I'm back from a car maker's pressings plant. They are refitting their press lines and buy by tender, line by line. With the sister plants we should plan on 150 units a year.

They need a press tending robot: a floor-standing six-axis arm with a straight slide at its wrist as seventh axis. It takes a body panel out of one press and carries it, level, straight into the next. Panel and gripper weigh 50 kg.

- Wrist at least 2.8 m out from the swing axis; from there the slide carries the tool at least 1.2 m to either side.
- Swing at 100°/s or more, and reach straight behind itself from either side. Slide at 4.5 m/s or more.
- What enters the press ahead of the wrist may be 190 mm high at most, without tooling.
- Total mass under 2,400 kg, for their crane.
- 400 V supply, 3.8 kW mean draw at most.
- Three shifts, in oil mist, with washdown. The arm must be IP67; the slide only sees mist.
- Every axis holds when power fails. Fitters must be able to free one axis at a time.
- Nothing on the arm that needs a pressure-vessel inspection.

Existing interfaces stay. Floor plates have twelve M24 studs on a 400 mm radius, at 37.5°, 50° and 62.5° in each quarter, with 45 mm guide sleeves at the 50° ones. Tooling booms take four M10 screws at 100 × 184 mm and two 10 mm dowels 184 mm apart. Grippers need 6 bar air through an 8 mm hose, and 24 V signals. The wrist must end in an ISO 9409-1-160 flange, because some lines will run without the slide, which has to come off with hand tools.

The tender will be won at about €120,000 without cabinet, so works cost should stay below €70,000.

**Design reasoning**

The hard load case is the arm at full stretch with 50 kg on the slide. The second is the slide fully out to one side, where the payload tries to roll the forearm. I want margin on stroke, so I take 1.4 m each way; the payload alone then gives 490 N × 1.4 m = 686 N m about the wrist.

**Keeping the elbow light**

The shoulder axis stands 300 mm out and 815 mm up. The lower arm is 1,280 mm long, and elbow to wrist centre is √(1,497² + 280²) = 1,523 mm.

The simple layout puts the forearm's drive at the elbow. That drive is a 36 kg motor and a 90 kg reducer, which adds 126 × 9.81 × 1.28 = 1,580 N m at the shoulder with the arm level. I put both drives at the shoulder instead, facing each other in one frame casting. The near one turns the lower arm. The far one turns a 515 mm crank, and a rod parallel to the lower arm moves the forearm. The price is a limited elbow: at 20° between crank and arm the rod's lever has shrunk to 515 × sin 20° = 176 mm, so I keep the angle within 20° to 160°. Rubber dampers stand just past both ends.

I estimate 9,050 N m at the shoulder at full stretch. The 159:1 reducer is rated at 6,000, so the arm needs a balancer. A gas cylinder would be compact, but it is a pressure vessel. I use steel springs in a can between elbow and frame, two nested pairs in series with a sliding guide between them. At 85° forward they pull 12.6 kN on a lever of 0.278 m, which is 3,500 N m. The drive's worst moment becomes about 5,700 N m, at 70°. The balancer also cuts the holding current, and so the mean power.

**Drives**

The first three axes share one 8.2 kW motor type, with a longer shaft on the swing axis, and axes 2 and 3 share one reducer. This serves the price and the spares shelf. The swing runs through 185:1, so 110°/s asks for 3,392 rpm; axes 2 and 3 at 130°/s ask for 3,445. The motor allows 3,600.

| Axis | Rated / peak | Worst holding load, estimated |
|---|---|---|
| 1 | 4,900 / 12,000 N m | none, acceleration only |
| 2 | 6,000 / 15,000 N m | 5,700 |
| 3 | 6,000 / 15,000 N m | 5,200 |
| 4 | 1,150 / 2,600 N m | 1,180 |
| 5 | 1,040 / 2,600 N m | 1,140 |
| 6 | 525 / 1,400 N m | 1,150 |
| 7 | 1,600 / 3,400 N | 1,630, slide plumb |

Axes 5 to 7 hold hardly any weight while the flange hangs plumb and the slide lies across the arm, which is how panels travel. Larger wrist drives would load every axis behind them, so I keep these for now, but their holds above the rating are not yet settled.

Each main output is bolted with twelve M16 screws of 12.9 and three 16 mm dowels. The forearm turns in two taper roller bearings, driven by gears from a motor beside it, so its middle stays open for cables. The tilt motor lies across the wrist housing and drives through gears of 24, 92 and 74 teeth and an 81:1 reducer.

A fixed swing stop would meet its lug about 11° short of straight behind. I hang a pin that swings 18° either way, so the arm gets its full 180° from both sides.

**Going in under the die**

A plain beam with 1.2 m of travel each way would need 2 × 1,200 mm plus 350 mm for its guide blocks: 2.75 m, always in the way between presses. I split the stroke. The beam slides 700 mm under the wrist and the carriage slides 700 mm on the beam, tied by a belt round a pulley at each beam end. That gives 1.4 m from a beam of 1,810 mm, or 2,190 mm over its end guards.

The beam is an aluminium extrusion, since belt trough, hollows and rail seats all run lengthwise. Fully out, the payload hangs 1,274 mm past the last guide block. With a section of about 1.87 × 10⁶ mm⁴, it sags 490 × 1,274³ / (3 × 70,000 × 1.87 × 10⁶) = 2.6 mm, before its own weight.

Two 32 mm toothed belts drive it. The 24-tooth pulleys move 240 mm a turn, so 2.5 m/s at the beam, 5 m/s at the tool, needs 625 rpm, or 4,375 at the motor through 7:1. Hydraulic buffers wait 2 mm past the stroke. Three act at each end and take 1,200 J, against an estimated 960 J at full speed.

**Castings, sheet and bar**

At 150 a year a sand-casting pattern pays for itself, and a hollow casting saves the welding and straightening of a fabricated arm. Base, frame, lower arm, crank, rod, forearm and wrist are ductile iron, with draft and 4 mm of machining stock. The slide's drive housing hangs at the far end of every lever, so it is cast in aluminium. The elbow shafts and the pins of rod and balancer are turned from 42CrMo4, gears are hobbed and case-hardened, and brackets are laser-cut sheet. Motors, reducers, bearings, rails, belts, buffers and seals are bought.

**Lines to a tool that travels**

The harness rises through a tube in the swing reducer, climbs inside the lower arm and runs through the forearm. From the wrist, the slide's lines continue in a coiled 28 mm hose. By estimate the coil draws out 0.6 m with a pull of 40 N. Two cable chains lying on their sides, one round each beam end, take air and signals to the carriage.

Every motor has a spring brake. Push buttons behind a gasketed cover on the frame free one axis at a time, but only from the cabinet's service line.

**Assembly and service**

The frame is bolted to its reducer and set on the base. Crank and lower arm go in together between the cheeks, followed by the two shoulder drives. The upper arm is hung on its elbow shafts, then come rod, balancer, extension and wrist. The slide is built under the flange, and the covers of base and boards go on last. Eight M12 screws in its adapter plate let the slide off once axis 6 is turned square; the plate is then unbolted to free the ISO flange. The gear rooms have fill and drain plugs, and the eyes of rod and balancer have grease nipples.

**Check against the brief**

- Payload 50 kg: to be tested. By estimate axis 3 holds 5,200 of its 6,000 N m. Axis 2's 5,700 leaves only 5%, so it must be worked out again from the parts' real masses. With the slide fully out and the forearm level, axis 4 holds 3% over its rating, well under its peak. With a tilted flange axis 6 can hold more than twice its rating, and axes 5 and 7 can also pass theirs. All four stay open: motor heat and reducer load must be worked out over the press cycle, and then either the drives grow or the cabinet limits pose and time.
- Reach: met, 3.09 m at the 160° elbow limit.
- Slide stroke: met, 1.4 m each way.
- Swing: met, 110°/s and 180° either way.
- Slide speed: geared for 5 m/s; to be tested at 4,375 rpm.
- Height in the press: met, 170 mm from the belt-clamp screws to the carriage's underside.
- Mass: met on the budget of 1,990 kg; to be weighed.
- Supply: met, 400 V. Mean draw of 3.8 kW: to be tested.
- IP67: to be tested. O-rings, lip seals and sealant close the gear rooms, but the base cover, connector plate and wrist cable cover have no gasket, so the plugs behind them must be tight themselves. Gaskets alone would not keep water out, as the base is open to the floor and the wrist's cable room opens outward through its hollow trunnion. The sockets in the base are therefore bought to IP67 and potted at the back, the in-line plugs in the wrist are IP67 with seals round their cables, and the motors are IP67 with their plugs and glands.
- Holding: every motor has a spring brake; to be tested at full stretch.
- Single release: met, with the cabinet's service line live. On mains alone a power cut would kill that line and could leave someone pinned, so the cabinet must feed it from a 24 V battery of 7 Ah, and keep that charged. This battery isn't in the model yet, and until it is, release in a power cut is not provided. A brake draws 1.1 A at most, so the battery can hold one open for hours. A freed arm can drop and crush, so it must be slung from a crane before the button is pressed, or from a hand chain hoist when a power cut has stopped the crane too.
- No pressure vessel: met by the steel springs.
- Floor, boom and ISO faces, air and signals: met. The base has twelve holes for the M24 studs on the 400 mm radius, with 45 mm seats at 50°. The carriage has M10 threads at 100 × 184 mm and 10 mm dowel holes 184 mm apart, an 8 mm air coupling for 10 bar and a 24 V socket. The flange is ISO 9409-1-160-11-M12.
- Slide off with hand tools: met, but slowly. The air hose and signal cable have no plug at the wrist, and must first be drawn out of the chains.
- Three shifts: spring life is to be tested. The estimated shear stress reaches 740 MPa at 85° forward, though a press stroke from 10° to 60° swings it by less than 300 MPa. The life of reducers, bearings, rails and belts has still to be calculated.
- Works cost: not costed, so the €70,000 limit is open until suppliers have priced the parts. Shared drives, sand castings, the extruded beam and catalogue rails serve it.

The joint dampers are stops behind the software limits and brakes. They will not absorb a full-speed crash. The cabinet must therefore have safety-rated monitoring that slows each joint ahead of its stop to a speed the stop can take. This need is still missed: that speed has to be worked out for each joint, from the inertia it moves and what its stop can absorb, and costs time near the ends of travel. The model that follows doesn't have it, and it holds up the release.

design.py (build123d, millimetres) builds the pieces and their assembly, and ends with product, the parts list, where each made piece names the folder of its shop programs. Its other words: bodies: what moves as one, the first standing still; joins: how the copies of a body hold; joints: a tree, each at 0 in the pose drawn; stops: copies that meet at the end of a range; loops: pins that close a linkage; couples: gears, screws, belts and cables; followers: pushed along until they touch; springs: their two ends; cables: drawn only; order: each copy with the way it comes from, and how far; show: about six seconds of the product at work; stands: false if it is held, hung or bolted down; mounted: what a wall, door or bench holds; pushed: stays until it is moved on; yearly: how many are made in a year; spec: the ratings, loads, sizes and flows of such a product; drives: what moves each axis; tools: tool points with their payload. Part 1 of 6:

FILE: design.py
import math
from collections import defaultdict
from dataclasses import dataclass, replace
from functools import cache

from build123d import *


# ---------------------------------------------------------------- skeleton
SHOULDER_OUT, SHOULDER_UP = 300, 815
LOWER_ARM, CRANK = 1280, 515
ARM_RISE, FOREARM, WRIST = 280, 1497, 200
AXIS_2, AXIS_3, AXIS_6, AXIS_7 = 46.5, 48, -5.5, -660
RANGE_2, RANGE_3 = (-42, 85), (-20, 120)  # forward from upright, and down from level
STROKE = 700  # of the beam under the wrist, and of the carriage on the beam
BALANCER_RISE, BALANCER_Y = 280, -316  # its lower pin stands plumb above axis 2

DRAFT, STOCK = 1.5, 4  # castings: degrees, and machining stock
PITCH = {4: 0.7, 5: 0.8, 6: 1, 8: 1.25, 10: 1.5, 12: 1.75, 16: 2, 20: 2.5}
CLEARANCE = {4: 4.5, 5: 5.5, 6: 6.6, 8: 9, 10: 11, 12: 13.5, 16: 17.5}
HEAD = {4: 7, 5: 8.5, 6: 10, 8: 13, 10: 16, 12: 18, 16: 24, 20: 30}  # ISO 4762
COUNTERBORE = {4: 8, 5: 10, 6: 11, 8: 15, 10: 18, 12: 20, 16: 26}
PILOT_PLAY, LIGHT_GRIP, HEAVY_GRIP = 0.06, 0.012, 0.03  # off a spigot's radius; interference of bearing rings under and over 80 across
HOLE_PLUG = (8.1, 8)  # diameter and length
DRILL_POINT = 0.3  # of the diameter, at 118 degrees
X, Y, Z = Vector(1, 0, 0), Vector(0, 1, 0), Vector(0, 0, 1)
ACROSS = {"x": Plane.YZ, "y": Plane.XZ, "z": Plane.XY}


# ---------------------------------------------------------------- sketches and features
def polar(r, angle):
    return r * math.cos(math.radians(angle)), r * math.sin(math.radians(angle))


def rounded(corners):
    """A face through corners (u, v) or (u, v, radius)."""
    corners = [c for k, c in enumerate(corners) if math.dist(c[:2], corners[k - 1][:2]) > 1e-6]
    points, bends = [Vector(*c[:2]) for c in corners], []
    for k, (p, c) in enumerate(zip(points, corners)):
        a, b = (points[k - 1] - p).normalized(), (points[(k + 1) % len(points)] - p).normalized()
        r, half = c[2] if len(c) > 2 else 0, math.radians(a.get_angle(b)) / 2
        bends.append((p + a * (r / math.tan(half)), p + (a + b).normalized() * (r / math.sin(half) - r), p + b * (r / math.tan(half))) if r else (p,))
    return joined(bends)


def wrapped(circles):
    """The face that a belt wraps, anticlockwise, round circles (u, v, radius); it passes outside those with a negative radius."""
    def normal(a, b):
        return math.degrees(math.atan2(b[1] - a[1], b[0] - a[0]) - math.acos((a[2] - b[2]) / math.dist(a[:2], b[:2])))
    bends = []
    for k, c in enumerate(circles):
        start, end = normal(circles[k - 1], c), normal(c, circles[(k + 1) % len(circles)])
        sweep = (end - start) % 360 if c[2] > 0 else -((start - end) % 360)
        bends.append(tuple(Vector(*c[:2]) + Vector(*polar(c[2], start + sweep * t)) for t in (0, 0.5, 1)))
    return joined(bends)


def joined(bends):
    edges = []
    for bend, after in zip(bends, bends[1:] + bends[:1]):
        edges += [Edge.make_three_point_arc(*bend)] if len(bend) == 3 else []
        edges += [Edge.make_line(bend[-1], after[0])] if (bend[-1] - after[0]).length > 1e-6 else []
    face = Face(Wire(edges))
    return face if face.normal_at().Z > 0 else joined([bend[::-1] for bend in bends[::-1]])


def oblong(u0, u1, v0, v1, r=0):
    return rounded([(u0, v0, r), (u1, v0, r), (u1, v1, r), (u0, v1, r)])


def disc(d, u=0, v=0):
    return Face(Wire.make_circle(d / 2, Plane((u, v, 0))))


def both_sides(half):
    """Corners, and their mirror image across the u axis."""
    return [*half, *((u, -v, *r) for u, v, *r in reversed(half) if v)]


def slab(face, axis, start, end, draft=0, edge=0):
    """The face extruded along x, y or z from start to end, narrowing by the draft, its far edge rounded."""
    plane = ACROSS[axis]
    way = sum(plane.z_dir)
    rise = Z * abs(end - start)
    solid = Solid.extrude_taper(face, rise, draft) if draft else Solid.extrude(face, rise)
    if edge:
        solid = solid.fillet(edge, solid.faces().sort_by(Axis.Z)[-1].edges())
    return plane.offset(start * way) * (solid if (end - start) * way > 0 else solid.mirror(Plane.XY))


def parted(face, axis, low, high, edge=0, parting=0):
    """A slab that is drafted both ways from the mould's parting."""
    return slab(face, axis, parting, low, DRAFT, edge) + slab(face, axis, parting, high, DRAFT, edge)


def hexagon(across):
    return rounded(ring(across / math.sqrt(3), 6))


def block(x0, x1, y0, y1, z0, z1):
    return Solid.make_box(x1 - x0, y1 - y0, z1 - z0, Plane((x0, y0, z0)))


def chamfered(profile):
    """Corners (r, z) of a half section whose corners (r, z, chamfer) are broken."""
    out = []
    for k, (r, z, *c) in enumerate(profile):
        for other in (profile[k - 1], profile[(k + 1) % len(profile)]) if c else ((r, z),):
            step = c[0] / math.dist(other[:2], (r, z)) if c else 0
            out.append((r + (other[0] - r) * step, z + (other[1] - z) * step))
    return out


def half_section(profile):
    return Plane.XZ * rounded(chamfered(profile))


def facing(point, way):
    """The place whose z axis points along way."""
    return Plane(point, x_dir=Y if abs(Vector(way).X) > 0.9 else X, z_dir=way).location


def turned(profile, point=(0, 0, 0), way=Z):
    return facing(point, way) * Solid.revolve(half_section(profile), 360, Axis.Z)


def tube(bore, d, z0, z1, c=0):
    """The half section of a bar or ring, chamfered by c."""
    c = (c,) if c else ()
    return [(bore / 2, z0, *(c if bore else ())), (d / 2, z0, *c), (d / 2, z1, *c), (bore / 2, z1, *(c if bore else ()))]


def lofted(rows, plane, wall=0):
    """A body through rows (s, a0, a1, b0, b1, r0, r1): at s along the plane's normal it spans a0 to a1 and b0 to b1, with corner radii r0 at a0 and r1 at a1, drafted from b = 0."""
    wires, lean = [], math.tan(math.radians(DRAFT))
    for s, a0, a1, b0, b1, r0, r1 in rows:
        a0, a1, b0, b1, r0, r1 = a0 + wall, a1 - wall, b0 + wall, b1 - wall, max(r0 - wall, 10), max(r1 - wall, 10)
        corners = [(a0, 0), (a0 - b0 * lean, b0, r0), (a1 + b0 * lean, b0, r1), (a1, 0), (a1 - b1 * lean, b1, r1), (a0 + b1 * lean, b1, r0)]
        wires.append(plane.offset(s) * rounded(corners).outer_wire())
    return Solid.make_loft(wires)


def spots(axis, level, points):
    """Points (u, v) on the plane across x, y or z at that level."""
    return tuple(Vector({"x": (level, u, v), "y": (u, level, v), "z": (u, v, level)}[axis]) for u, v in points)


def ring(r, count, start=0, centre=(0, 0)):
    return [(centre[0] + u, centre[1] + v) for u, v in (polar(r, start + 360 * k / count) for k in range(count))]


def grid(us, vs):
    return [(u, v) for u in us for v in vs]


@dataclass(frozen=True)
class Holes:
    """Equal holes whose mouths look along way. kind: drill, tap or ream; sink: diameter and depth of a counterbore."""
    points: tuple
    way: Vector
    d: float
    depth: float
    kind: str = "drill"
    through: bool = True
    sink: tuple = ()
    fine: float = 0

    @property
    def pitch(self):
        return self.fine or PITCH[self.d]

    @property
    def pilot(self):
        """Diameter and depth that are drilled."""
        if self.kind == "drill":
            return self.d, self.depth
        d, spare = (round(self.d - self.pitch + 0.001, 1), 3 * self.pitch) if self.kind == "tap" else (round(self.d - 0.15, 2), 2)
        return d, self.depth + spare * (not self.through)

    def solids(self):
        (d, depth), r = self.pilot, self.d / 2
        d = self.d if self.kind == "ream" else d
        top = [(0, 1), (self.sink[0] / 2, 1), (self.sink[0] / 2, -self.sink[1]), (r, -self.sink[1])] if self.sink else [(0, 1), (r, 1)]
        step = [(r, -self.depth), (d / 2, -self.depth)] * (self.kind == "tap")
        end = [(r, -depth - 1), (0, -depth - 1)] if self.through else [*step, (d / 2, -depth), (0, -depth - DRILL_POINT * d)]
        return [turned(top + end, p, self.way) for p in self.points]

    def seats(self, lift=0):
        """Where the heads of screws bear: on the counterbore's floor, or lift above the mouth."""
        return [facing(p + self.way * (lift - (self.sink[1] if self.sink else 0)), self.way) for p in self.points]

    def threads(self):
        return [{"male": False, "d": self.d, "pitch": self.pitch, "from": tuple(p), "to": tuple(p - self.way * self.depth)} for p in self.points]


def tapped(points, way, m, depth, through=False, fine=0):
    return Holes(points, way, m, depth, "tap", through, fine=fine)


def clear(points, way, m, depth, sunk=0):
    return Holes(points, way, CLEARANCE[m], depth, sink=(COUNTERBORE[m], sunk) if sunk else ())


def clamping(points, way, depth):
    """Holes by which a casting is screwed to the machine's table; those that stay are shut with flush plugs."""
    return Holes(points, way, 8, depth)


@dataclass(frozen=True)
class Seat:
    """A milled round face or stepped bore: steps (diameter, depth), cleared from rise above the face; those in fits have a lead-in; spigot stays standing."""
    centre: Vector
    way: Vector
    steps: tuple
    fits: tuple = ()
    rise: float = STOCK + 4
    spigot: float = 0

    def solids(self):
        inner = self.spigot / 2
        profile, level = [(inner, self.rise)], self.rise
        for d, depth in self.steps:
            profile += [(d / 2, level, 1) if d in self.fits else (d / 2, level), (d / 2, -depth)]
            if d in self.fits and level == self.rise:
                profile[-2:-1] = [(d / 2 + 1, level), (d / 2 + 1, 0), (d / 2, -1)]
            level = -depth
        return [turned(profile + [(inner, level)], self.centre, self.way)]


@dataclass(frozen=True)
class Flat:
    """A milled face at level along x, y or z that looks toward side, within span (u0, u1, v0, v1)."""
    axis: str
    level: float
    side: int
    span: tuple
    rise: float = STOCK + 4

    @property
    def way(self):
        return {"x": X, "y": Y, "z": Z}[self.axis] * self.side

    def solids(self):
        return [slab(oblong(*self.span, 10), self.axis, self.level, self.level + self.side * self.rise)]


@dataclass(frozen=True)
class Groove:
    """A circlip's groove to DIN 472; it runs from centre along way."""
    centre: Vector
    way: Vector
    d: float
    width: float

    def solids(self):
        return [turned(tube(0, self.d, 0, self.width), self.centre, self.way)]


def radial(r, angle, z):
    """The mouth of a hole in a round body's side, and the way it looks."""
    return (Vector(*polar(r, angle), z),), Vector(*polar(1, angle))


def datum(points, way, d, depth, through=False):
    """A reamed hole that lines up with its fellow in the next link when the axis stands at zero; the calibration pin enters both."""
    return Holes(points, way, d, depth, "ream", through)


def machine(*cuts):
    """Takes the cuts out of the part that is being built."""
    for cut in cuts:
        add(cut.solids(), mode=Mode.SUBTRACT)


def plate(outline, thickness, *cuts):
    with BuildPart() as piece:
        extrude(outline, amount=thickness)
        machine(*cuts)
    return piece.part


def gear_outline(module, teeth):
    """Involute teeth of 20 degrees, one on the x axis, with 0.06 module of backlash in a pair."""
    pitch, alpha = module * teeth / 2, math.radians(20)
    base, root, tip = pitch * math.cos(alpha), pitch - 1.25 * module, pitch + module

    def half(r):
        lean = math.acos(min(base / r, 1))
        return math.degrees((math.pi / 2 - BACKLASH) / teeth + math.tan(alpha) - alpha - math.tan(lean) + lean)
    form = max(base, root + 0.4 * module)
    flank = [(r, half(r)) for r in (form + (tip - form) * t for t in (0, 0.15, 0.4, 0.7, 1))]
    gap = 180 / teeth - flank[0][1]
    fillet = [flank[0], (root + 0.45 * (form - root), flank[0][1] + 0.12 * gap), (root + 0.08 * (form - root), flank[0][1] + 0.5 * gap)]
    edges = []
    for k in range(teeth):
        at = lambda r, a: Vector(*polar(r, 360 * k / teeth + a))
        edges += [Edge.make_spline([at(r, -a) for r, a in flank]), Edge.make_three_point_arc(at(tip, -half(tip)), at(tip, 0), at(tip, half(tip))),
                  Edge.make_spline([at(r, a) for r, a in flank[::-1]]), Edge.make_spline([at(r, a) for r, a in fillet] + [at(root, 180 / teeth)] + [at(r, 360 / teeth - a) for r, a in fillet[::-1]])]
    return Face(Wire(edges))


BACKLASH = 0.03  # of the module, off each gear's teeth


@cache
def make_cap_screw(m, length):
    with BuildPart() as screw:
        revolve(half_section([(0, -length), (m / 2, -length), (m / 2, 0), (HEAD[m] / 2, 0), (HEAD[m] / 2, m), (0, m)]), axis=Axis.Z)
        extrude(Plane.XY.offset(m) * rounded(ring(0.46 * m, 6)), amount=-0.55 * m, mode=Mode.SUBTRACT)
    return screw.part


@cache
def make_set_screw(m, length):
    with BuildPart() as screw:
        revolve(half_section(tube(0, m, -length, 0)), axis=Axis.Z)
        extrude(rounded(ring(0.29 * m, 6)), amount=-0.5 * m, mode=Mode.SUBTRACT)
    return screw.part


@cache
def make_ring(bore, d, width):
    """Seals, sealing caps, bushes and springs."""
    with BuildPart() as part:
        revolve(half_section(tube(bore, d, 0, width)), axis=Axis.Z)
    return part.part


@cache
def make_dowel(d, length):
    with BuildPart() as pin:
        revolve(half_section(tube(0, d, 0, length, 0.1 * d)), axis=Axis.Z)
    return pin.part


@cache
def make_lock_nut(m, d, width):
    with BuildPart() as nut:  # DIN 981
        revolve(half_section([(m / 2, 0), (d / 2, 0, 2), (d / 2, width), (m / 2, width)]), axis=Axis.Z)
        with PolarLocations(d / 2, 4):
            Box(6, 7, 3 * width, mode=Mode.SUBTRACT)
    return nut.part


NIPPLE_THREAD = 5.5


@cache
def make_grease_nipple():
    with BuildPart() as nipple:  # DIN 71412 A, M6
        revolve(half_section([(0, -NIPPLE_THREAD), (3, -NIPPLE_THREAD), (3, 3), (2.2, 4), (2.2, 5.5), (3.25, 7), (3.25, 8.5), (2, 10), (0, 10)]), axis=Axis.Z)
        extrude(hexagon(7), amount=3)
    return nipple.part


SHOULDER_LENGTH, SHOULDER_HOLE = 20, 8.2


@cache
def make_shoulder_screw():
    with BuildPart() as screw:  # ISO 7379, 8 x 20, M6; its shoulder stands on z = 0
        revolve(half_section([(0, -11), (3, -11), (3, 0), (4, 0), (4, SHOULDER_LENGTH), (6.5, SHOULDER_LENGTH), (6.5, SHOULDER_LENGTH + 5.5, 0.5), (0, SHOULDER_LENGTH + 5.5)]), axis=Axis.Z)
        extrude(Plane.XY.offset(SHOULDER_LENGTH + 5.5) * rounded(ring(2.3, 6)), amount=-3.3, mode=Mode.SUBTRACT)
    return screw.part


@cache
def make_circlip(groove):
    with BuildPart() as clip:
        extrude(disc(groove.d) - disc(0.83 * groove.d) - oblong(0, groove.d, -4, 4), amount=groove.width - 0.15)
    return clip.part


@cache
def make_o_ring(r):
    with BuildPart() as seal:
        Torus(r, CORD / 2)
    return seal.part


CORD, CORD_GROOVE = 3, (4.1, 2.4)  # O-rings are squeezed by a fifth: the groove's width and depth


def o_ring_groove(r, z):
    """In a face at z that looks toward -z."""
    return half_section(tube(2 * r - CORD_GROOVE[0], 2 * r + CORD_GROOVE[0], z, z + CORD_GROOVE[1]))


LUG, TOOTHED_WASHER = 1, (6.4, 11, 0.7)  # DIN 6798 A


def make_earth_lug():
    with BuildPart() as lug:  # crimp ring terminal M6
        extrude(disc(12) + oblong(0, 14, -2.4, 2.4) - disc(6.4), amount=LUG)
        add(turned(tube(4.5, 6.7, 13, 26.5), Z * 3.4, X))
    return lug.part


@dataclass(frozen=True)
class Bearing:
    """It stands on z = 0; a taper roller bearing has its outer ring's back there."""
    name: str
    bore: float
    d: float
    width: float
    grams: float
    taper: bool = False

    @property
    def grip(self):
        return LIGHT_GRIP if self.d < 80 else HEAVY_GRIP

    @property
    def seat(self):
        return round(self.d - self.grip, 3)

    @property
    def journal(self):
        return self.bore + self.grip


@cache
def make_bearing_ring(b, outer):
    inside, outside, mid = b.bore / 2, b.d / 2, (b.bore + b.d) / 4
    depth, gap = outside - inside, 0.03
    with BuildPart() as part:
        if b.taper and outer:
            revolve(half_section([(mid + 0.1 * depth + gap, 0), (outside, 0), (outside, 0.8 * b.width), (mid + 0.35 * depth + gap, 0.8 * b.width)]), axis=Axis.Z)
        elif b.taper:  # with its cone of rollers
            revolve(half_section([(inside, 0.1 * b.width), (mid + 0.13125 * depth, 0.1 * b.width), (mid + 0.35 * depth, 0.8 * b.width), (mid, 0.85 * b.width), (mid, b.width), (inside, b.width)]), axis=Axis.Z)
        else:
            revolve(half_section(tube(2 * mid + 0.36 * depth, b.d, 0, b.width) if outer else tube(b.bore, 2 * mid - 0.36 * depth, 0, b.width)), axis=Axis.Z)
            with Locations((0, 0, b.width / 2)):  # the balls, or their track
                Torus(mid, 0.3 * depth + gap * outer, mode=Mode.SUBTRACT if outer else Mode.ADD)
    return part.part


@cache
def make_joint_ring(b, outer):
    """A spherical plain bearing, its middle at the origin."""
    ball = 0.3 * b.bore / 2 + 0.7 * b.d / 2
    with BuildPart() as part:
        if outer:
            Cylinder(b.d / 2, 0.8 * b.width)
            Sphere(ball + 0.03, mode=Mode.SUBTRACT)
        else:
            Sphere(ball)
            Cylinder(b.d, b.width, mode=Mode.INTERSECT)
            Cylinder(b.bore / 2, 2 * b.width, mode=Mode.SUBTRACT)
    return part.part


@dataclass(frozen=True)
class Servo:
    """An AC servo motor: the flange's face on z = 0, the body above it, the keyed shaft below; plugs: (foot, way, diameter, length) for power and signals; centre: the thread in the shaft's end."""
    name: str
    frame: float
    length: float
    flange: float
    pilot: float
    circle: float
    screw: int
    shaft: float
    reach: float
    kg: float
    plugs: tuple
    fins: int = 0
    key: float = 16
    centre: int = 0

    def corners(self, centre=(0, 0)):
        return ring(self.circle / 2, 4, 45, centre)

    def seats(self):
        return [Pos(u, v, self.flange) for u, v in self.corners()]

    def shaft_holes(self):
        return [tapped((Z * -self.reach,), -Z, self.centre, 30)] if self.centre else []  # DIN 332 D


KEY = {19: (6, 2.5), 24: (8, 3), 25: (8, 3), 32: (10, 3), 35: (10, 3), 90: (25, 5)}  # DIN 6885: width, and height above the shaft
KEY_PLAY = 0.3


def keyed(d, z0, z1, play=0):
    return block(0, d / 2 + KEY[d][1] + play, -KEY[d][0] / 2, KEY[d][0] / 2, z0, z1)


def octagon(frame, corner):
    """A square whose corners are cut off at that distance from its middle."""
    a, b = frame / 2, corner * math.sqrt(2) - frame / 2
    return rounded([(a, -b), (a, b), (b, a), (-b, a), (-a, b), (-a, -b), (-b, -a), (b, -a)])


@cache
def make_motor_case(m):
    room, r, wall = 0.4 * m.frame, m.shaft / 2 + 0.03, 0.62 * m.length
    with BuildPart() as case:
        extrude(octagon(m.frame, m.circle / 2 + 0.07 * m.frame), amount=m.flange)
        extrude(octagon(m.frame - 2, m.circle / 2), amount=0.9 * m.length)
        add(slab(octagon(m.frame, m.circle / 2 - HEAD[m.screw] / 2 - 1), "z", 0.88 * m.length, m.length, edge=3))
        for u, v in ring(0.45 * m.frame, 4, 22.5):  # the end cover's screws
            add(slab(disc(HEAD[5], u, v) - Pos(u, v) * hexagon(4), "z", m.length - 1, m.length + 3))
        for side, k in grid((-1, 1), range(m.fins)):
            add(slab(disc(4, side * (m.frame / 2 - 1), 7 * (k - (m.fins - 1) / 2)), "z", 2 * m.flange, 0.85 * m.length), mode=Mode.SUBTRACT)
        revolve(half_section([(0, -4), (m.pilot / 2 - PILOT_PLAY, -4, 0.5), (m.pilot / 2 - PILOT_PLAY, 0), (0, 0)]), axis=Axis.Z)
        with Locations(*m.seats()):
            Cylinder(HEAD[m.screw] / 2 + 1, m.length, align=(Align.CENTER, Align.CENTER, Align.MIN), mode=Mode.SUBTRACT)
        machine(clear(spots("z", m.flange, m.corners()), Z, m.screw, m.flange))
        for foot, way, d, length in m.plugs:
            add(turned([(0, -4), (d / 2 + 3, -4), (d / 2 + 3, length / 2), (d / 2, length / 2), (d / 2, length, 1), (0, length)], foot, way))
        revolve(half_section([(0, -5), (r, -5), (r, m.flange), (room, m.flange), (room, wall), (r, wall), (r, wall + 10), (room, wall + 10), (room, m.length - 6), (0, m.length - 6)]), axis=Axis.Z, mode=Mode.SUBTRACT)
    return case.part


@cache
def make_motor_rotor(m):
    r, drum, wall = m.shaft / 2, 0.22 * m.frame, 0.62 * m.length
    with BuildPart() as rotor:
        revolve(half_section([(0, -m.reach), (r, -m.reach, 1), (r, m.flange + 0.1), (r + 5, m.flange + 0.1), (r + 5, m.flange + 15), (drum, m.flange + 15), (drum, wall - 15),
                              (r + 5, wall - 15), (r + 5, wall - 0.1), (r, wall - 0.1), (r, m.length - 10), (0, m.length - 10)]), axis=Axis.Z)
        add(keyed(m.shaft, 2 - m.reach, 2 + m.key - m.reach))
        machine(*m.shaft_holes())
    return rotor.part


@cache
def make_motor_insert(m, part):
    """The stator with its windings, the 24 V spring brake, or the resolver."""
    room, wall = 0.8 * m.frame, 0.62 * m.length
    size = {"stator": (0.44 * m.frame + 2, room, m.flange + 6, wall - 6), "brake": (m.shaft + 1, room - 8, wall + 10, 0.83 * m.length), "resolver": (m.shaft + 1, 0.5 * m.frame, 0.86 * m.length, m.length - 6)}
    with BuildPart() as insert:
        revolve(half_section(tube(*size[part])), axis=Axis.Z)
    return insert.part


@dataclass(frozen=True)
class Cycloidal:
    """A cycloidal reducer. Its carrier of radius r runs from z = 0, the input side, to length; shell is the case's outside."""
    name: str
    r: float
    length: float
    bore: float
    shell: tuple
    ratio: float
    kg: float

    @property
    def wheel(self):
        return 0.12 * self.length + 1

    def posts(self, angles, share=0.81):
        """Through bolts in the carrier's three posts."""
        return [polar(r * self.r, post + a) for post in (0, 120, 240) for r, a in [(0.567, 0), *((share, a) for a in angles)]]


def carrier_posts(g, play):
    inner = max(0.42 * g.r, g.bore / 2 + 12) - play
    post = rounded([polar(inner, -24 - play), polar(0.96 * g.r + play, -22 - play), polar(0.97 * g.r + play, 0), polar(0.96 * g.r + play, 22 + play), polar(inner, 24 + play)])
    return [Rot(0, 0, a) * slab(post, "z", 0.3 * g.length, 0.7 * g.length) for a in (0, 120, 240)]


def main_bearings(g, play):
    return [Solid.make_torus(g.r - 1, 0.07 * g.length + play, Plane.XY.offset(z * g.length)) for z in (0.17, 0.79)]


def crank_spots(g):
    return ring(max(0.567 * g.r, g.bore / 2 + 0.3 * g.r), 3, 60)


def cycloidal_case(g):
    r = g.r + 0.1
    with BuildPart() as case:
        revolve(half_section([*g.shell, (r, g.shell[-1][1]), (r, 0.68 * g.length), (1.07 * g.r, 0.68 * g.length), (1.07 * g.r, 0.32 * g.length), (r, 0.32 * g.length), (r, 0), (g.shell[0][0], 0)]), axis=Axis.Z)
        add(main_bearings(g, 0.05), mode=Mode.SUBTRACT)
    return case.part


def cycloidal_carrier(g):
    with BuildPart() as carrier:
        revolve(half_section(tube(g.bore, 2 * g.r, 0, 0.32 * g.length)), axis=Axis.Z)
        add(carrier_posts(g, 0))
        revolve(half_section([(g.bore / 2, 0.68 * g.length), (g.r - PILOT_PLAY, 0.68 * g.length), (g.r - PILOT_PLAY, g.length, 0.5), (g.bore / 2, g.length)]), axis=Axis.Z)
        add(main_bearings(g, 0))
        for u, v in crank_spots(g):
            extrude(disc(0.26 * g.r, u, v), amount=0.9 * g.length, mode=Mode.SUBTRACT)
    return carrier.part


@cache
def make_cycloidal_gears(g, centre_gear=0):
    """Two lobed discs, half a lobe apart, on three crankshafts with their spur wheels."""
    lobes = 26
    with BuildPart() as gears:
        for k, z in enumerate((0.34, 0.51)):
            rim = [polar((1.02 + 0.035 * (i % 2)) * g.r, 180 * (i + k) / lobes) for i in range(2 * lobes)]
            extrude(Plane.XY.offset(z * g.length) * (rounded(rim) - disc(g.bore + 6)), amount=0.15 * g.length)
        add(carrier_posts(g, 2), mode=Mode.SUBTRACT)
        for u, v in crank_spots(g):
            add(slab(disc(0.26 * g.r, u, v), "z", -2, 0.9 * g.length))
            add(slab(disc((0.5 if centre_gear else 0.84) * g.r, u, v), "z", -1, -g.wheel))
        if centre_gear:
            revolve(half_section(tube(g.bore, centre_gear, -2 * g.wheel, 1 - g.wheel)), axis=Axis.Z)
    return gears.part


@cache
def make_input_gear(m, d, length):
    """A reducer's input gear, on the motor's shaft; it ends length below the flange."""
    with BuildPart() as gear:
        revolve(half_section([(0, -length), (d / 2, -length), (d / 2, -m.reach - 4), (m.shaft / 2 + 6, -m.reach - 4), (m.shaft / 2 + 6, 20 - m.reach), (m.shaft / 2, 20 - m.reach), (m.shaft / 2, -m.reach), (0, -m.reach)]), axis=Axis.Z)
        add(keyed(m.shaft, -m.reach, 21 - m.reach, KEY_PLAY), mode=Mode.SUBTRACT)
    return gear.part


HUB_GRIP, INPUT_PINION, INPUT_HUB, INPUT_GAP = 0.025, 42, 56, 5
SWING_INPUT, MAIN_INPUT = 92, 54  # where the input gears end, below the motor's flange


@cache
def make_bolted_input_gear(m, length):
    """The input gear of a main axis: its hub is shrunk on the whole shaft end, and a centre screw draws it home."""
    bore, hub, neck = (m.shaft - HUB_GRIP) / 2, INPUT_HUB / 2, -m.reach - 5
    with BuildPart() as gear:
        revolve(half_section([(0, -length), (INPUT_PINION / 2, -length), (INPUT_PINION / 2, neck), (hub, neck, 1), (hub, -INPUT_GAP, 1), (bore, -INPUT_GAP, 0.5), (bore, -m.reach), (0, -m.reach)]), axis=Axis.Z)
        add(keyed(m.shaft, -m.reach, 0, KEY_PLAY), mode=Mode.SUBTRACT)
        machine(clear((Z * -length,), -Z, m.centre, length - m.reach))
    return gear.part


PLANETARY_D, PLANETARY_FLANGE, PLANETARY_PILOT, PLANETARY_O_RING = 100, 12, 55, 56


@cache
def make_planetary_case(m, length, shaft, face_screws):
    """A planetary gearbox: the motor's face on z = 0, the output below. It is held by its face, and has holes for the key in its flange, or by its flange, on an O-ring."""
    r = shaft / 2 + 0.03
    with BuildPart() as case:
        extrude(octagon(m.frame, m.circle / 2 + 0.07 * m.frame), amount=-PLANETARY_FLANGE)
        revolve(half_section([(0, -length), (PLANETARY_D / 2 - PILOT_PLAY, -length, 1), (PLANETARY_D / 2 - PILOT_PLAY, -1), (0, -1)]), axis=Axis.Z)
        if face_screws:
            revolve(half_section(tube(0, PLANETARY_PILOT - 2 * PILOT_PLAY, -length - 4, -length)), axis=Axis.Z)
            machine(Holes(spots("z", 0, BELL_SPOTS), Z, 9, PLANETARY_FLANGE))
        else:
            revolve(o_ring_groove(PLANETARY_O_RING, -PLANETARY_FLANGE), axis=Axis.Z, mode=Mode.SUBTRACT)
        revolve(half_section([(0, 1), (m.pilot / 2, 1), (m.pilot / 2, -5), (43, -5), (43, 22 - length), (r, 22 - length), (r, -length - 5), (0, -length - 5)]), axis=Axis.Z, mode=Mode.SUBTRACT)
        machine(*planetary_threads(m, length) if face_screws else [clear(spots("z", 0, m.corners()), Z, m.screw, PLANETARY_FLANGE)])
    return case.part


def planetary_threads(m, length):
    return tapped(spots("z", 0, m.corners()), Z, m.screw, PLANETARY_FLANGE, True), tapped(spots("z", -length, ring(BELL_GEAR_CIRCLE, 4, 45)), -Z, 8, 15)


@cache
def make_planetary_output(m, length, shaft, reach):
    """The planet carrier with its keyed shaft."""
    with BuildPart() as output:
        revolve(half_section([(0, -length - reach), (shaft / 2, -length - reach, 1), (shaft / 2, 22.1 - length), (42, 22.1 - length), (42, -14), (m.shaft / 2 + 7, -14),
                              (m.shaft / 2 + 7, -m.reach - 9), (0, -m.reach - 9)]), axis=Axis.Z)
        add(keyed(shaft, 2 - length - reach, -length - 11))
    return output.part


FITTINGS = "400 V, with 24 V spring brake, resolver, PTC thermal protector, shaft seal and pilot O-ring, IP67 with plugs and glands"
MAIN_MOTOR = Servo("AC servo motor 8.2 kW at 3000 rpm, 3600 rpm at most, 48 N m at standstill, 150 N m peak, 1.55 N m/A, " + FITTINGS, 180, 280, 16, 150, 200, 12, 35, 36, 36,
                   (((0, 90, 60), (0, 1, 0), 40, 22), ((0, 90, 112), (0, 1, 0), 18, 18)), key=28, centre=12)
SWING_MOTOR = replace(MAIN_MOTOR, name=MAIN_MOTOR.name + ", long shaft", reach=70, key=56)
ROLL_MOTOR = Servo("AC servo motor 2.5 kW, 9.5 N m, " + FITTINGS, 130, 240, 12, 110, 145, 8, 24, 32, 12, (((0, 65, 140), (0, 1, 0), 22, 14), ((0, 65, 172), (0, 1, 0), 16, 14)))
BEND_MOTOR = Servo("AC servo motor 1.8 kW, 5.7 N m, " + FITTINGS, 110, 170, 10, 95, 130, 8, 19, 64, 7, (((0, -22, 180), (1, 0, 0), 20, 30), ((0, 22, 180), (1, 0, 0), 18, 30)))
TURN_MOTOR = Servo("AC servo motor 1.6 kW, 5.2 N m, with flying leads, " + FITTINGS, 100, 195, 10, 80, 115, 6, 19, 25, 6.5, (((-8, -55, 26), (0, 0, 1), 12, 20), ((9, -55, 26), (0, 0, 1), 9, 20)), 9)
BEAM_MOTOR = Servo("AC servo motor 3 kW, 9.5 N m, " + FITTINGS, 130, 275, 14, 110, 145, 8, 24, 32, 13, (((0, 65, 155), (0, 1, 0), 30, 45), ((0, 65, 250), (0, 1, 0), 26, 28)))


# ---------------------------------------------------------------- base and axis 1
BASE_FRONT, BASE_REAR, BASE_HALF = -420, 786, 399
BASE_SOLE, BASE_SKIN, BASE_DECK, BASE_TOP = 6, 80, 100, 180
BOX_FRONT, BOX_ROOM, BOX_WALL, BOX_TOP = 400, 446, 700, 235
BASE_PLAN = both_sides([(BASE_FRONT, 240, 70), (-255, BASE_HALF + 4, 130), (BOX_FRONT, 376, 200), (BASE_REAR + 6, 352, 20)])
BASE_ROOM = both_sides([(-392, 190, 20), (-290, 190, 20), (-135, 325, 30), (-135, 370, 15), (135, 360, 15), (135, 315, 30), (290, 190, 20), (385, 190, 20), (385, 348, 20), (BOX_WALL - 22, 330, 20)])
FLOOR_CIRCLE, FLOOR_ANGLES, FOOT_TOP = 400, (37.5, 50, 62.5), 85  # M24 floor bolts; guide sleeves of 45 enter the middle holes from below
FLOOR_SPOTS = [(sx * u, sy * v) for sx in (-1, 1) for sy in (-1, 1) for u, v in (polar(FLOOR_CIRCLE, a) for a in FLOOR_ANGLES)]
HUB_SPIGOT, HUB_CIRCLE, HUB_FLANGE = 240, 150, 40
STOP_X, STOP_Y = 20, -330
STOP_LUG, STOP_LUG_TOP, STOP_LUG_TAPER = 60, 230, 7  # the lug stands against the datum's post, and meets the stop pin high up
WINDOW = (-200, 200, 70, 190)
SHEET = 3
BASE_BOLTS = clear(spots("z", BASE_TOP - HUB_FLANGE, ring(HUB_CIRCLE, 16)), -Z, 16, HUB_FLANGE)
BASE_COVER_SCREWS = tapped(spots("z", BOX_TOP, grid((445, 682), (-300, -100, 100, 300))), Z, 6, 12)
PLATE_SCREWS = tapped(spots("x", BOX_WALL, grid((-215, 0, 215), (55, 205))), X, 6, 12)
EARTH_SCREW = tapped(spots("x", BOX_ROOM, [(100, 130)]), X, 6, 14)  # its seat is left bare
BASE_CLAMPS = clamping(spots("z", BASE_DECK, grid((-330, 330), (-140, 140))), Z, BASE_DECK - BASE_SKIN)
FRONT_BOSS, FRONT_BOSS_TOP = (-381, -45), 128
# A doweled block on a post of the base stands close beside the reducer's turning case, and holds the datum of axis 1
SYNC_BLOCK, SYNC_POST_Y, SYNC_POST_TOP = (56, 30, 25), 275, BOX_TOP - STOCK
SYNC_BLOCK_SPOTS, SYNC_BLOCK_DOWEL_SPOTS, ZERO_1_Z = ring(20, 2), [(-11, -9), (11, 9)], SYNC_POST_TOP + SYNC_BLOCK[2] / 2
SYNC_POST_SCREWS = tapped(spots("z", SYNC_POST_TOP, [(u, SYNC_POST_Y + v) for u, v in SYNC_BLOCK_SPOTS]), Z, 6, 14)
SYNC_POST_DOWELS = Holes(spots("z", SYNC_POST_TOP, [(u, SYNC_POST_Y + v) for u, v in SYNC_BLOCK_DOWEL_SPOTS]), Z, 4, 6, "ream", False)
BASE_SIDE_HOLES = tapped(spots("y", -392, [(6, 22), (6, 51), (31, 70)]), -Y, 8, 15)
BASE_CUTS = (
    Flat("z", 0, -1, (-440, 440, -420, 420), STOCK + 1),
    Seat(Z * (BASE_TOP - HUB_FLANGE), -Z, ((344, 0),)),
    Seat(Z * BASE_TOP, Z, ((450, 0), (HUB_SPIGOT, 7)), (HUB_SPIGOT,)),
    *(Seat(Vector(u, v, FOOT_TOP), Z, ((60, 0),), rise=BASE_DECK - FOOT_TOP + 2) for u, v in FLOOR_SPOTS),
    *(Seat(Vector(u, v, 0), -Z, ((45, 12),), (45,), rise=0.5) for u, v in FLOOR_SPOTS[1::3]),
    Holes(spots("z", FOOT_TOP, FLOOR_SPOTS), Z, 30, FOOT_TOP), BASE_BOLTS, BASE_COVER_SCREWS, PLATE_SCREWS, EARTH_SCREW, BASE_CLAMPS,
    BASE_SIDE_HOLES, tapped(spots("y", -358, [(678, 80)]), -Y, 8, 15), Flat("z", SYNC_POST_TOP, 1, (-50, 50, SYNC_POST_Y - 35, SYNC_POST_Y + 35)), SYNC_POST_SCREWS, SYNC_POST_DOWELS)


@cache
def base_outside():
    box = both_sides([(BOX_FRONT + 18, 140, 300), (BOX_FRONT - 4, 372, 25), (BASE_REAR + 4, 349, 18)])
    foot = wrapped([(*polar(FLOOR_CIRCLE - 6, FLOOR_ANGLES[0]), 40), (*polar(FLOOR_CIRCLE - 6, FLOOR_ANGLES[2]), 40)])
    scoop = rounded([(-330, 175, 20), (-440, 215), (-440, 440), (-130, 440), (-140, 325, 30)])
    with BuildPart() as base:
        add(slab(rounded(BASE_PLAN), "z", BASE_SOLE, BASE_DECK, DRAFT, 8))
        add(slab(rounded(box), "z", BASE_DECK - 12, BOX_TOP, DRAFT, 6))
        extrude(Plane.XZ * rounded([(BASE_REAR, BOX_TOP + 1), (BASE_REAR - 65, 0), (900, 0), (900, BOX_TOP + 1)]), amount=500, both=True, mode=Mode.SUBTRACT)
        revolve(half_section([(0, BASE_SKIN), (262, BASE_SKIN), (262, BASE_DECK - 1), (238, BASE_DECK + 10), (228, 135), (216, 150), (214, BASE_TOP + STOCK), (0, BASE_TOP + STOCK)]), axis=Axis.Z)
        for flip in (Plane.XZ, None):
            pads = [slab(foot, "z", BASE_SOLE + 1, -STOCK, 5), slab(foot, "z", BASE_SOLE + 1, -STOCK, 5).mirror(Plane.YZ)]
            add([p.mirror(flip) if flip else p for p in pads])
            hollow = slab(scoop, "z", BASE_DECK + 1, FOOT_TOP + STOCK, 25)
            add(hollow.mirror(flip) if flip else hollow, mode=Mode.SUBTRACT)
        add(slab(oblong(-STOP_X - STOP_LUG / 2, -STOP_X + STOP_LUG / 2, SYNC_POST_Y, -STOP_Y + 38, 22), "z", BASE_DECK - 2, STOP_LUG_TOP, STOP_LUG_TAPER, 4))  # stop lug
        add(slab(Pos(*FRONT_BOSS) * oblong(-27, 27, -30, 30, 10), "z", BASE_DECK - 2, FRONT_BOSS_TOP, 8, 4))
        add(slab(Pos(0, SYNC_POST_Y) * oblong(-34, 34, -20, 20, 8), "z", BASE_DECK - 2, BOX_TOP, DRAFT, 3))
    return base.part


@cache
def base_core():
    with BuildPart() as core:
        add(slab(rounded(BASE_ROOM), "z", -30, BASE_SKIN, edge=8))
        revolve(half_section([(0, 0), (205, 0), (205, BASE_SKIN), (186, BASE_DECK), (180, BASE_TOP - HUB_FLANGE - STOCK), (100, BASE_TOP - HUB_FLANGE - STOCK), (100, BASE_TOP + 30), (0, BASE_TOP + 30)]), axis=Axis.Z)
        add(slab(oblong(BOX_ROOM, BOX_WALL - 22, -325, 325, 25), "z", 20, BOX_TOP - 26, edge=8))
        add(slab(oblong(462, BOX_WALL - 36, -280, 280, 25), "z", 100, BOX_TOP + 30))
        add(slab(oblong(*WINDOW, 15), "x", BOX_WALL - 40, BOX_WALL + 10))
        add(slab(oblong(BOX_WALL, 860, -325, 325, 12), "z", -30, BOX_TOP + 30))
        for sx, sy in grid((-1, 1), (-1, 1)):  # pockets round the floor bolts' bosses
            room = rounded(BASE_PLAN).outer_wire().offset_2d(-20)
            pocket = Face(room) & oblong(*sorted((sx * 110, sx * (400 if sx > 0 else 440))), *sorted((sy * 170, sy * 420)))
            bosses = [(u, v) for u, v in FLOOR_SPOTS if u * sx > 0 and v * sy > 0]
            ribs = [disc(56, *boss) + Rot(0, 0, math.degrees(math.atan2(boss[1], boss[0]))) * oblong(FLOOR_CIRCLE, 560, -8, 8) for boss in bosses]
            add([slab(face, "z", -30, 62) for face in (pocket - ribs).faces() if face.area > 2000])
        for angle in (65, 115, 180, 245, 295):  # ribs
            add(Rot(0, 0, angle) * block(200, 420, -10, 10, 15, BASE_DECK), mode=Mode.SUBTRACT)
    return core.part


def make_base():
    with BuildPart() as base:
        add(base_outside())
        add(base_core(), mode=Mode.SUBTRACT)
        machine(*BASE_CUTS)
    return base.part


SYNC_BLOCK_HOLES = (clear(spots("z", SYNC_BLOCK[2], SYNC_BLOCK_SPOTS), Z, 6, SYNC_BLOCK[2], 7), Holes(spots("z", 0, SYNC_BLOCK_DOWEL_SPOTS), -Z, 4, 6.5, "ream", False),
                    datum(spots("y", SYNC_BLOCK[1] / 2, [(0, SYNC_BLOCK[2] / 2)]), Y, 12, SYNC_BLOCK[1], True))


def make_sync_block():
    width, length, height = SYNC_BLOCK
    return plate(oblong(-width / 2, width / 2, -length / 2, length / 2), height, *SYNC_BLOCK_HOLES)


def make_base_cover():
    with BuildPart() as cover:
        extrude(oblong(430, 765, -322, 322, 10), amount=SHEET)
        machine(clear(spots("z", SHEET, [(p.X, p.Y) for p in BASE_COVER_SCREWS.points]), Z, 6, SHEET))
    return cover.part


SOCKET_NUT = 9
SOCKETS = {64: [(-110, 130)], 40: [(-10, 130), (60, 130), (130, 130)], 14: [(178, 130)]}  # shell and places: power; serial line, brakes and the tool's signals; its air


def make_connector_plate():
    with BuildPart() as plate:
        extrude(oblong(-230, 230, 40, 220, 8), amount=SHEET)
        machine(clear(spots("z", SHEET, [(p.Y, p.Z) for p in PLATE_SCREWS.points]), Z, 6, SHEET), *(Holes(spots("z", SHEET, at), Z, d + 0.4, SHEET) for d, at in SOCKETS.items()))
    return plate.part


@cache
def make_socket(d):
    """A keyed circular panel socket; its nut goes on behind the plate."""
    with BuildPart() as socket:
        revolve(half_section([(0, -30), (d / 2, -30), (d / 2, SHEET), (d / 2 + 6, SHEET), (d / 2 + 6, SHEET + 4), (d / 2, SHEET + 4), (d / 2, 30), (d / 2 - 4, 30), (d / 2 - 4, 12), (0, 12)]), axis=Axis.Z)
        add(block(d / 2 - 7, d / 2 - 3, -2, 2, 12, 28))
    return socket.part


AIR_HOSE, TOOL_CABLE = 8, 6


def make_air_inlet():
    with BuildPart() as fitting:  # push-in ends
        revolve(half_section([(AIR_HOSE / 2, -20), (7, -20), (7, SHEET + 16, 1), (AIR_HOSE / 2, SHEET + 16)]), axis=Axis.Z)
        extrude(Plane.XY.offset(SHEET) * (hexagon(17) - disc(AIR_HOSE)), amount=6)
    return fitting.part


def make_air_inlet_nut():
    with BuildPart() as nut:
        extrude(hexagon(17) - disc(14), amount=4)
    return nut.part


FRAME_SOLE, FRAME_SPIGOT, FRAME_CIRCLE, RIB_COUNT = 395, 532, 291, 24
SWING_TOP = 350  # the carrier's upper face; the reducer's z points down from here
SWING_FLANGE = (SWING_TOP - FRAME_SOLE, SWING_TOP - FRAME_SOLE + 28)
SWING_GEAR = Cycloidal("hollow cycloidal reducer 185:1, 4900 N m, with main bearings and seals", 190, 130, 130,
                       ((225, SWING_FLANGE[0] - 6), (FRAME_SPIGOT / 2 - PILOT_PLAY, SWING_FLANGE[0] - 6, 1), (FRAME_SPIGOT / 2 - PILOT_PLAY, SWING_FLANGE[0]), (310, SWING_FLANGE[0]), (310, SWING_FLANGE[1]), (279, SWING_FLANGE[1]), (279, 45), (258, 55), (254, 126, 6)), 185, 175)
SWING_O_RING, TUBE_SEAL = 275, (120, 150, 12)  # the ring's middle radius; the lip seal in the hub
HUB_THREADS = tapped(spots("z", SWING_TOP - BASE_TOP, ring(HUB_CIRCLE, 16)), Z, 16, 30)
SWING_BOLTS = clear(spots("z", SWING_FLANGE[1], ring(FRAME_CIRCLE, RIB_COUNT, 7.5)), Z, 12, 28)
SWING_DRAIN = tapped(*radial(256.6, -60, 80), 16, 14, fine=1.5)  # at the foot of the oil room
SWING_DOWEL = Holes(spots("z", SWING_FLANGE[0], [(FRAME_CIRCLE, 0)]), -Z, 12, 12, "ream", False)  # it clocks the frame on the case


def make_swing_case():
    with BuildPart() as case:
        add(cycloidal_case(SWING_GEAR))
        for k in range(RIB_COUNT):
            add(Rot(0, 0, 360 * k / RIB_COUNT) * (slab(oblong(270, 309, -20, 20, 5), "z", SWING_FLANGE[1] - 1, 38) - turned(tube(0, 10, 0, 20), (298, 0, 16), X)))
        machine(SWING_BOLTS, SWING_DOWEL, SWING_DRAIN, Holes(SWING_DRAIN.points, SWING_DRAIN.way, 10, 54), datum(*radial(255, -90, SWING_TOP - ZERO_1_Z), 12, 16))
        revolve(o_ring_groove(SWING_O_RING, SWING_FLANGE[0]), axis=Axis.Z, mode=Mode.SUBTRACT)
    return case.part


def make_swing_hub():
    face = SWING_TOP - BASE_TOP
    with BuildPart() as hub:
        add(cycloidal_carrier(SWING_GEAR))
        revolve(half_section([(SWING_GEAR.bore / 2, 128), (212, 128), (212, face, 2), (HUB_SPIGOT / 2 - PILOT_PLAY, face), (HUB_SPIGOT / 2 - PILOT_PLAY, face + 6, 1), (SWING_GEAR.bore / 2, face + 6)]), axis=Axis.Z)
        machine(HUB_THREADS, Seat(Z * (face + 6), Z, (TUBE_SEAL[1:],), TUBE_SEAL[1:2]))
    return hub.part


# ---------------------------------------------------------------- frame and shoulder drives
FRAME_MID, CHEEK_IN, CHEEK_STEP, CHEEK_OUT, OUTPUT = 40, 240, 288, 316, 206  # the last four each way from the middle
NEAR_FACE, FAR_FACE = FRAME_MID - CHEEK_OUT, FRAME_MID + CHEEK_OUT
FRAME_DECK, SIDE_PAD, PIN_BOSS = 445, -318, 80
FRAME_TOP = SHOULDER_UP + BALANCER_RISE + PIN_BOSS / 2
SHOULDER = (-SHOULDER_OUT, SHOULDER_UP)
MOTOR_1, MOTOR_1_SEAT = polar(185, -63), 460
GEAR_BODY, GEAR_CIRCLE, GEAR_BOLT_COUNT, COVER_D = 364, 204, 24, 440
PIN_SPOT, PIN_FACE, PIN_BORE, PIN_DEPTH = (-SHOULDER_OUT, SHOULDER_UP + BALANCER_RISE), NEAR_FACE, 50, 58
BAY, BAY_FLOOR, BAY_WAY, SPOT_FACE = (-362, -172, 438, 562), -222, (-227, 490), 2  # the boards' pocket
GROMMET = (32, 44, 18)
SIGNAL_CABLE, BAY_CABLES, SEAL_SQUEEZE = 7, ring(14, 9), 1.25  # each leaves the pocket through its own hole in a seal
BAY_SCREWS = tapped(spots("y", NEAR_FACE, grid((BAY[0] - 9, BAY[1] + 9), (BAY[2] + 2, BAY[3] - 2))), -Y, 6, 14)
BOARD_POSTS = Holes(spots("y", BAY_FLOOR - SPOT_FACE, grid((-347, -267, -187), (453, 547))), -Y, 4, 11, "tap", False, (11, SPOT_FACE))
TUBE_D, TUBE_CIRCLE, TUBE_RIM, TUBE_SEAT = TUBE_SEAL[0], 72, 162, FRAME_DECK - 2
TUBE_SCREWS = tapped(spots("z", TUBE_SEAT, ring(TUBE_CIRCLE, 3, 0)), Z, 6, 14)
STOP_Z, BLOCK_SCREW_X = 438, (-115, 155)
BLOCK_SCREWS = tapped(spots("y", SIDE_PAD, grid(BLOCK_SCREW_X, (STOP_Z,))), -Y, 16, 26)
DAMPER_REACH, DAMPER_WIDTH, LUG_WIDTH, LUG_HEIGHT, OVERTRAVEL = (196, 276), 34, 40, 27, 2  # the stops of axes 2 and 3
DAMPER_R = sum(DAMPER_REACH) / 2
ARM_DAMPERS, CRANK_DAMPERS = (98, 132), (-14, 14)  # from +x toward +z
MOTOR_WAY, EAR_HOLE = (-112, 580), (-450, 1096)
FRAME_CLAMPS_Y = [EAR_HOLE, (-70, 650), (-436, 596), (-72, 522)]
FRAME_CLAMPS_Z = [(-390, -130), (-390, 80), (-30, 130), (-130, -30)]
SWING_PLUGS = tapped(spots("z", FRAME_DECK, FRAME_CLAMPS_Z[2:]), Z, 10, 11, fine=1)  # these two holes fill and vent the oil of axis 1
FRONT_X, FRONT_FOOT, FRONT_LEAN, FAR_SETBACK, CHEEK_EDGE = -460, FRAME_SOLE + 3, 22, 24, 12


def on_the_front(z, behind=0):
    """The place (x, z) at that height on the frame's front, which leans forward."""
    return FRONT_X + behind - (z - FRONT_FOOT) * math.tan(math.radians(FRONT_LEAN)), z


# Each cheek swells from its rim to the face round the gear cover. The corners in the first list stand back on the far cheek
CHEEK = [(-612, 905, 250), (*on_the_front(750), 250), (*on_the_front(FRONT_FOOT), 25)], [(-22, FRONT_FOOT, 20), (-22, 880, 200), (-130, 1085, 230), (-400, 1100, 60), (-445, FRAME_TOP, 20), (-532, FRAME_TOP, 20)]
CHEEK_SWELL = [(-592, 915, 60), (*on_the_front(752, 20), 240), (*on_the_front(414, 20), 20)], [(-38, 414, 20), (-38, 885, 200), (-144, 1068, 220), (-410, 1082, 80)]
CHEEK_FACE = [(-392, 424, 16)], [(-54, 424, 16), (-54, 885, 190), (-156, 1050, 200), (-394, 1050, 200), (-535, 912, 200), (-535, 766, 220)]
CHEEK_PANEL = [(-488, 608, 12), (-404, FRAME_SOLE + 11, 12), (-160, FRAME_SOLE + 11, 12), (-160, 660, 12), (-420, 660, 12)]  # the stepped panel round the boards' pocket

FRAME_CUTS = (
    *(cut for side, face in ((-1, NEAR_FACE), (1, FAR_FACE)) for cut in (
        Seat(Vector(SHOULDER[0], face, SHOULDER[1]), Y * side, ((COVER_D + 16, 0), (GEAR_BODY, CHEEK_OUT - CHEEK_IN + 2)), (GEAR_BODY,)),
        tapped(spots("y", face, ring(GEAR_CIRCLE, GEAR_BOLT_COUNT, 7.5, SHOULDER)), Y * side, 12, 26))),
    Flat("y", NEAR_FACE, -1, (BAY[0] - 24, BAY[1] + 24, BAY[2] - 16, BAY[3] + 16)),
    Seat(Vector(BAY_WAY[0], BAY_FLOOR - SPOT_FACE, BAY_WAY[1]), -Y, ((GROMMET[1], FRAME_MID - CHEEK_IN - BAY_FLOOR + SPOT_FACE + 1),), rise=1),
    Seat(Vector(PIN_SPOT[0], PIN_FACE, PIN_SPOT[1]), -Y, ((104, 0), (PIN_BORE, PIN_DEPTH)), (PIN_BORE,)),
    tapped(spots("y", PIN_FACE + PIN_DEPTH, [PIN_SPOT]), -Y, 12, CHEEK_OUT - CHEEK_IN - PIN_DEPTH, True),
    Flat("y", SIDE_PAD, -1, (-170, 210, FRAME_SOLE - 20, 490), 12),
    Holes(spots("y", SIDE_PAD, [(STOP_X, STOP_Z)]), -Y, 20, 22, "ream", False),
    Seat(Z * FRAME_SOLE, -Z, ((650, 0), (FRAME_SPIGOT, 7)), (FRAME_SPIGOT,), rise=STOCK + 8),
    Seat(Vector(*MOTOR_1, FRAME_SOLE + 14), -Z, ((MAIN_MOTOR.pilot, MOTOR_1_SEAT - FRAME_SOLE - 8),), rise=12),
    Seat(Z * (FRAME_SOLE + 14), -Z, ((TUBE_D, FRAME_DECK - FRAME_SOLE - 12),)),
    tapped(spots("z", FRAME_SOLE, ring(FRAME_CIRCLE, RIB_COUNT, 7.5)), -Z, 12, 26),
    tapped(spots("z", MOTOR_1_SEAT, MAIN_MOTOR.corners(MOTOR_1)), Z, 12, 22),
    BAY_SCREWS, BOARD_POSTS, TUBE_SCREWS, BLOCK_SCREWS,
    Holes(spots("z", FRAME_SOLE, [(FRAME_CIRCLE, 0)]), -Z, 12, 12.5, "ream", False),
    *(cut for side, dampers in ((-1, ARM_DAMPERS), (1, CRANK_DAMPERS)) for cut in (
        datum(spots("y", FRAME_MID + side * (CHEEK_OUT + STOCK), ring(DAMPER_R, 1, sum(dampers) / 2, SHOULDER)), Y * side, 12, CHEEK_OUT + STOCK - CHEEK_IN, True),
        Holes(spots("y", FRAME_MID + side * CHEEK_STEP, [EAR_HOLE]), Y * side, 12, CHEEK_STEP - CHEEK_IN))),
    clamping(spots("y", NEAR_FACE - STOCK, FRAME_CLAMPS_Y), -Y, 84), clamping(spots("y", FAR_FACE + STOCK, FRAME_CLAMPS_Y), Y, 84), clamping(spots("z", FRAME_DECK, FRAME_CLAMPS_Z), Z, 56))
MOTOR_1_FACE = Seat(Vector(*MOTOR_1, MOTOR_1_SEAT), Z, ((240, 0),))
TUBE_FACES = (Seat(Z * TUBE_SEAT, Z, ((TUBE_RIM + 2, 0),), rise=4), Seat(Z * (TUBE_SEAT - CORD_GROOVE[1]), Z, ((TUBE_D + 2 * CORD_GROOVE[0], 0),), rise=4))  # the tube's flange, and the O-ring under it
# The front wall is a sill between two jambs. The far jamb is a hollow buttress with a pocket, and arches back beside the lower arm's way to the bridge
FRONT_WALL, NEAR_JAMB, ARM_WAY_Y, BUTTRESS_EDGE, CRANK_ROOM, ARCH_TURN = 22, (-156, 590, 670), 157, 48, 392, 52
POCKET_SIDE, POCKET_FLOOR, POCKET_WALL = 250, -460, 16
SILL, SILL_WIDTH = [(-90, 466, 0), (170, 450, FAR_SETBACK)], (80, 32)  # y, top and setback at its two kinks; at its foot and its top
BRIDGE_X, BRIDGE_TOP, BRIDGE_ARCH = -284, 612, (-156, 120, 340, 570, 110)  # it ties the cheeks under the arm's foot
BUTTRESS = [(*CHEEK[0][0][:2], 54), CHEEK[0][1], (*on_the_front(300), 60)], [(-150, 300, 60), (-150, 1100, 60)]
VAULT = [on_the_front(400, 48), (*on_the_front(598, 48), 14), (-440, 610, 30), (-440, 720), (-140, 720), (-140, 400)]
ARCH_BACK = [(318, FRAME_DECK - 5), (660, FRAME_DECK - 5), (660, 880), (520, 756, 80), (430, 762, 110), (318, 690, 110)]  # these three lie square to the buttress's round edge
ARCH = [(350, 420), (430, 420), (482, 492, 60), (508, 622, 90), (446, 712, 70), (350, 650, 70)]
SPANDREL = [(556, 598, 20), (680, 720), (680, 900), (400, 900), (400, 798), (500, 704, 200)]
FAR_WINDOW = (-382, -288, 540, 604, 30), (-342, -228, 520, 582, 29)  # in the far cheek: inside and outside
DECK_DRAIN, DRAIN_SIZE, DRAIN_SLOPE = (-372, 226), (-31, 31, -24, 22, 21), 11  # it lets what gathers behind the sill out under the far cheek


def lug_outlines(side):
    """Each lug stands square to the damper that meets it, just past the end of the range."""
    dampers, span = (ARM_DAMPERS, RANGE_2) if side < 0 else (CRANK_DAMPERS, RANGE_3)
    (inner, outer), face, back = DAMPER_REACH, DAMPER_WIDTH / 2, DAMPER_WIDTH / 2 + LUG_WIDTH
    return [Pos(*SHOULDER) * Rot(0, 0, angle + end + way * OVERTRAVEL) * rounded([(inner, way * face, 3), (outer, way * face, 3), (outer, way * back, 20), (inner, way * back, 8)])
            for angle, end, way in zip(dampers, span, (-1, 1))]


def cheek_outline(corners, side):
    front, others = corners
    return rounded([(x + FAR_SETBACK * (side > 0), z, r) for x, z, r in front] + others)


def along_y(*sections):
    """A ruled body through sections (y, face)."""
    return Solid.make_loft([Plane.XZ.offset(-y) * face.outer_wire() for y, face in sections], ruled=True)


def cheek(side):
    inner, step, face = (FRAME_MID + side * y for y in (CHEEK_IN, CHEEK_STEP, CHEEK_OUT + STOCK))
    with BuildPart() as part:
        add(slab(cheek_outline(CHEEK, side), "y", inner, step, DRAFT, CHEEK_EDGE))
        add(along_y((step, cheek_outline(CHEEK_SWELL, side)), (face, cheek_outline(CHEEK_FACE, side))))
        add([slab(lug, "y", inner + side, inner - side * LUG_HEIGHT, DRAFT) for lug in lug_outlines(side)])
    return part.part


def buttress():
    back, arch, spandrel = (Rot(0, 0, ARCH_TURN) * slab(rounded(corners), "x", -400, 100) for corners in (ARCH_BACK, ARCH, SPANDREL))
    pocket = oblong(-700, POCKET_FLOOR, 560, 900) - disc(CRANK_ROOM + 2 * POCKET_WALL, *SHOULDER)
    with BuildPart() as part:
        add(slab(cheek_outline(BUTTRESS, 1), "y", FRAME_MID + CHEEK_IN, ARM_WAY_Y, edge=BUTTRESS_EDGE))
        add(back, mode=Mode.INTERSECT)
        add(slab((rounded(VAULT) + disc(CRANK_ROOM, *SHOULDER)).face(), "y", ARM_WAY_Y + FRONT_WALL, FAR_FACE), mode=Mode.SUBTRACT)
        add(arch, mode=Mode.SUBTRACT)
        add(spandrel & slab(pocket.face(), "y", 0, POCKET_SIDE), mode=Mode.SUBTRACT)
    return part.part


def sill_section(top, setback):
    return rounded([(*on_the_front(FRONT_FOOT, setback), 25), on_the_front(FRONT_FOOT, setback + SILL_WIDTH[0]), (*on_the_front(top, setback + SILL_WIDTH[1]), 4), (*on_the_front(top, setback), 4)])


def front_wall():
    near, far, (jamb_y, jamb_bend, jamb_top) = FRAME_MID - CHEEK_IN, FRAME_MID + CHEEK_IN, NEAR_JAMB
    jamb = rounded([on_the_front(FRAME_DECK), on_the_front(FRAME_DECK, FRONT_WALL), on_the_front(700, FRONT_WALL), on_the_front(700)])
    opening = rounded([(near, FRAME_DECK), (SILL[0][0], FRAME_DECK), (SILL[0][0], SILL[0][1] - 8), (jamb_y, SILL[0][1] + 8, 24), (jamb_y, jamb_bend, 120), (near, jamb_top)])
    with BuildPart() as wall:
        add(along_y(*((y, sill_section(top, setback)) for y, top, setback in [(near, *SILL[0][1:]), *SILL, (far, *SILL[1][1:])])))
        add(slab(jamb, "y", NEAR_FACE, 0) & slab(opening, "x", -600, -400))
        add(buttress())
        add(slab(oblong(near, far, FRAME_DECK - 5, BRIDGE_TOP) - oblong(*BRIDGE_ARCH), "x", BRIDGE_X, BRIDGE_X + FRONT_WALL))
    return wall.part


@cache
def frame_outside():
    deck = rounded([(-140, -245), (-140, -300), (195, -300, 120), (345, -120, 200), (345, 150, 200), (170, 330, 200), (-20, 330), (-20, 285), (-428, 285), (-428, SILL[1][0]), (-450, SILL[0][0]), (-450, -205)])
    with BuildPart() as frame:
        add(cheek(-1))
        add(cheek(1))
        add(slab(rounded(CHEEK_PANEL), "y", FRAME_MID - CHEEK_STEP + CHEEK_EDGE, NEAR_FACE - STOCK, 10))
        add(slab(deck, "z", FRAME_SOLE + 5, FRAME_DECK, edge=6))
        add(Pos(*DECK_DRAIN, FRAME_DECK) * Rot(0, 0, ARCH_TURN) * Rot(0, DRAIN_SLOPE, 0) * slab(oblong(*DRAIN_SIZE), "x", -150, 220), mode=Mode.SUBTRACT)
        add(front_wall())
        revolve(half_section([(0, FRAME_SOLE - STOCK), (312, FRAME_SOLE - STOCK), (316, FRAME_SOLE + 8), (0, FRAME_SOLE + 8)]), axis=Axis.Z)
        add(slab(oblong(-145, 185, FRAME_SOLE + 8, 472, 12), "y", -278, SIDE_PAD - STOCK, DRAFT))
        add(slab(disc(230, *MOTOR_1) - disc(TUBE_RIM + 4), "z", FRAME_DECK - 8, MOTOR_1_SEAT + STOCK))
        add(slab(disc(PIN_BOSS, *PIN_SPOT), "y", FRAME_MID - CHEEK_IN, PIN_FACE - STOCK, DRAFT))
        add(slab(oblong(*BAY, 14), "y", NEAR_FACE - STOCK - 1, BAY_FLOOR - SPOT_FACE, 2), mode=Mode.SUBTRACT)
    return frame.part
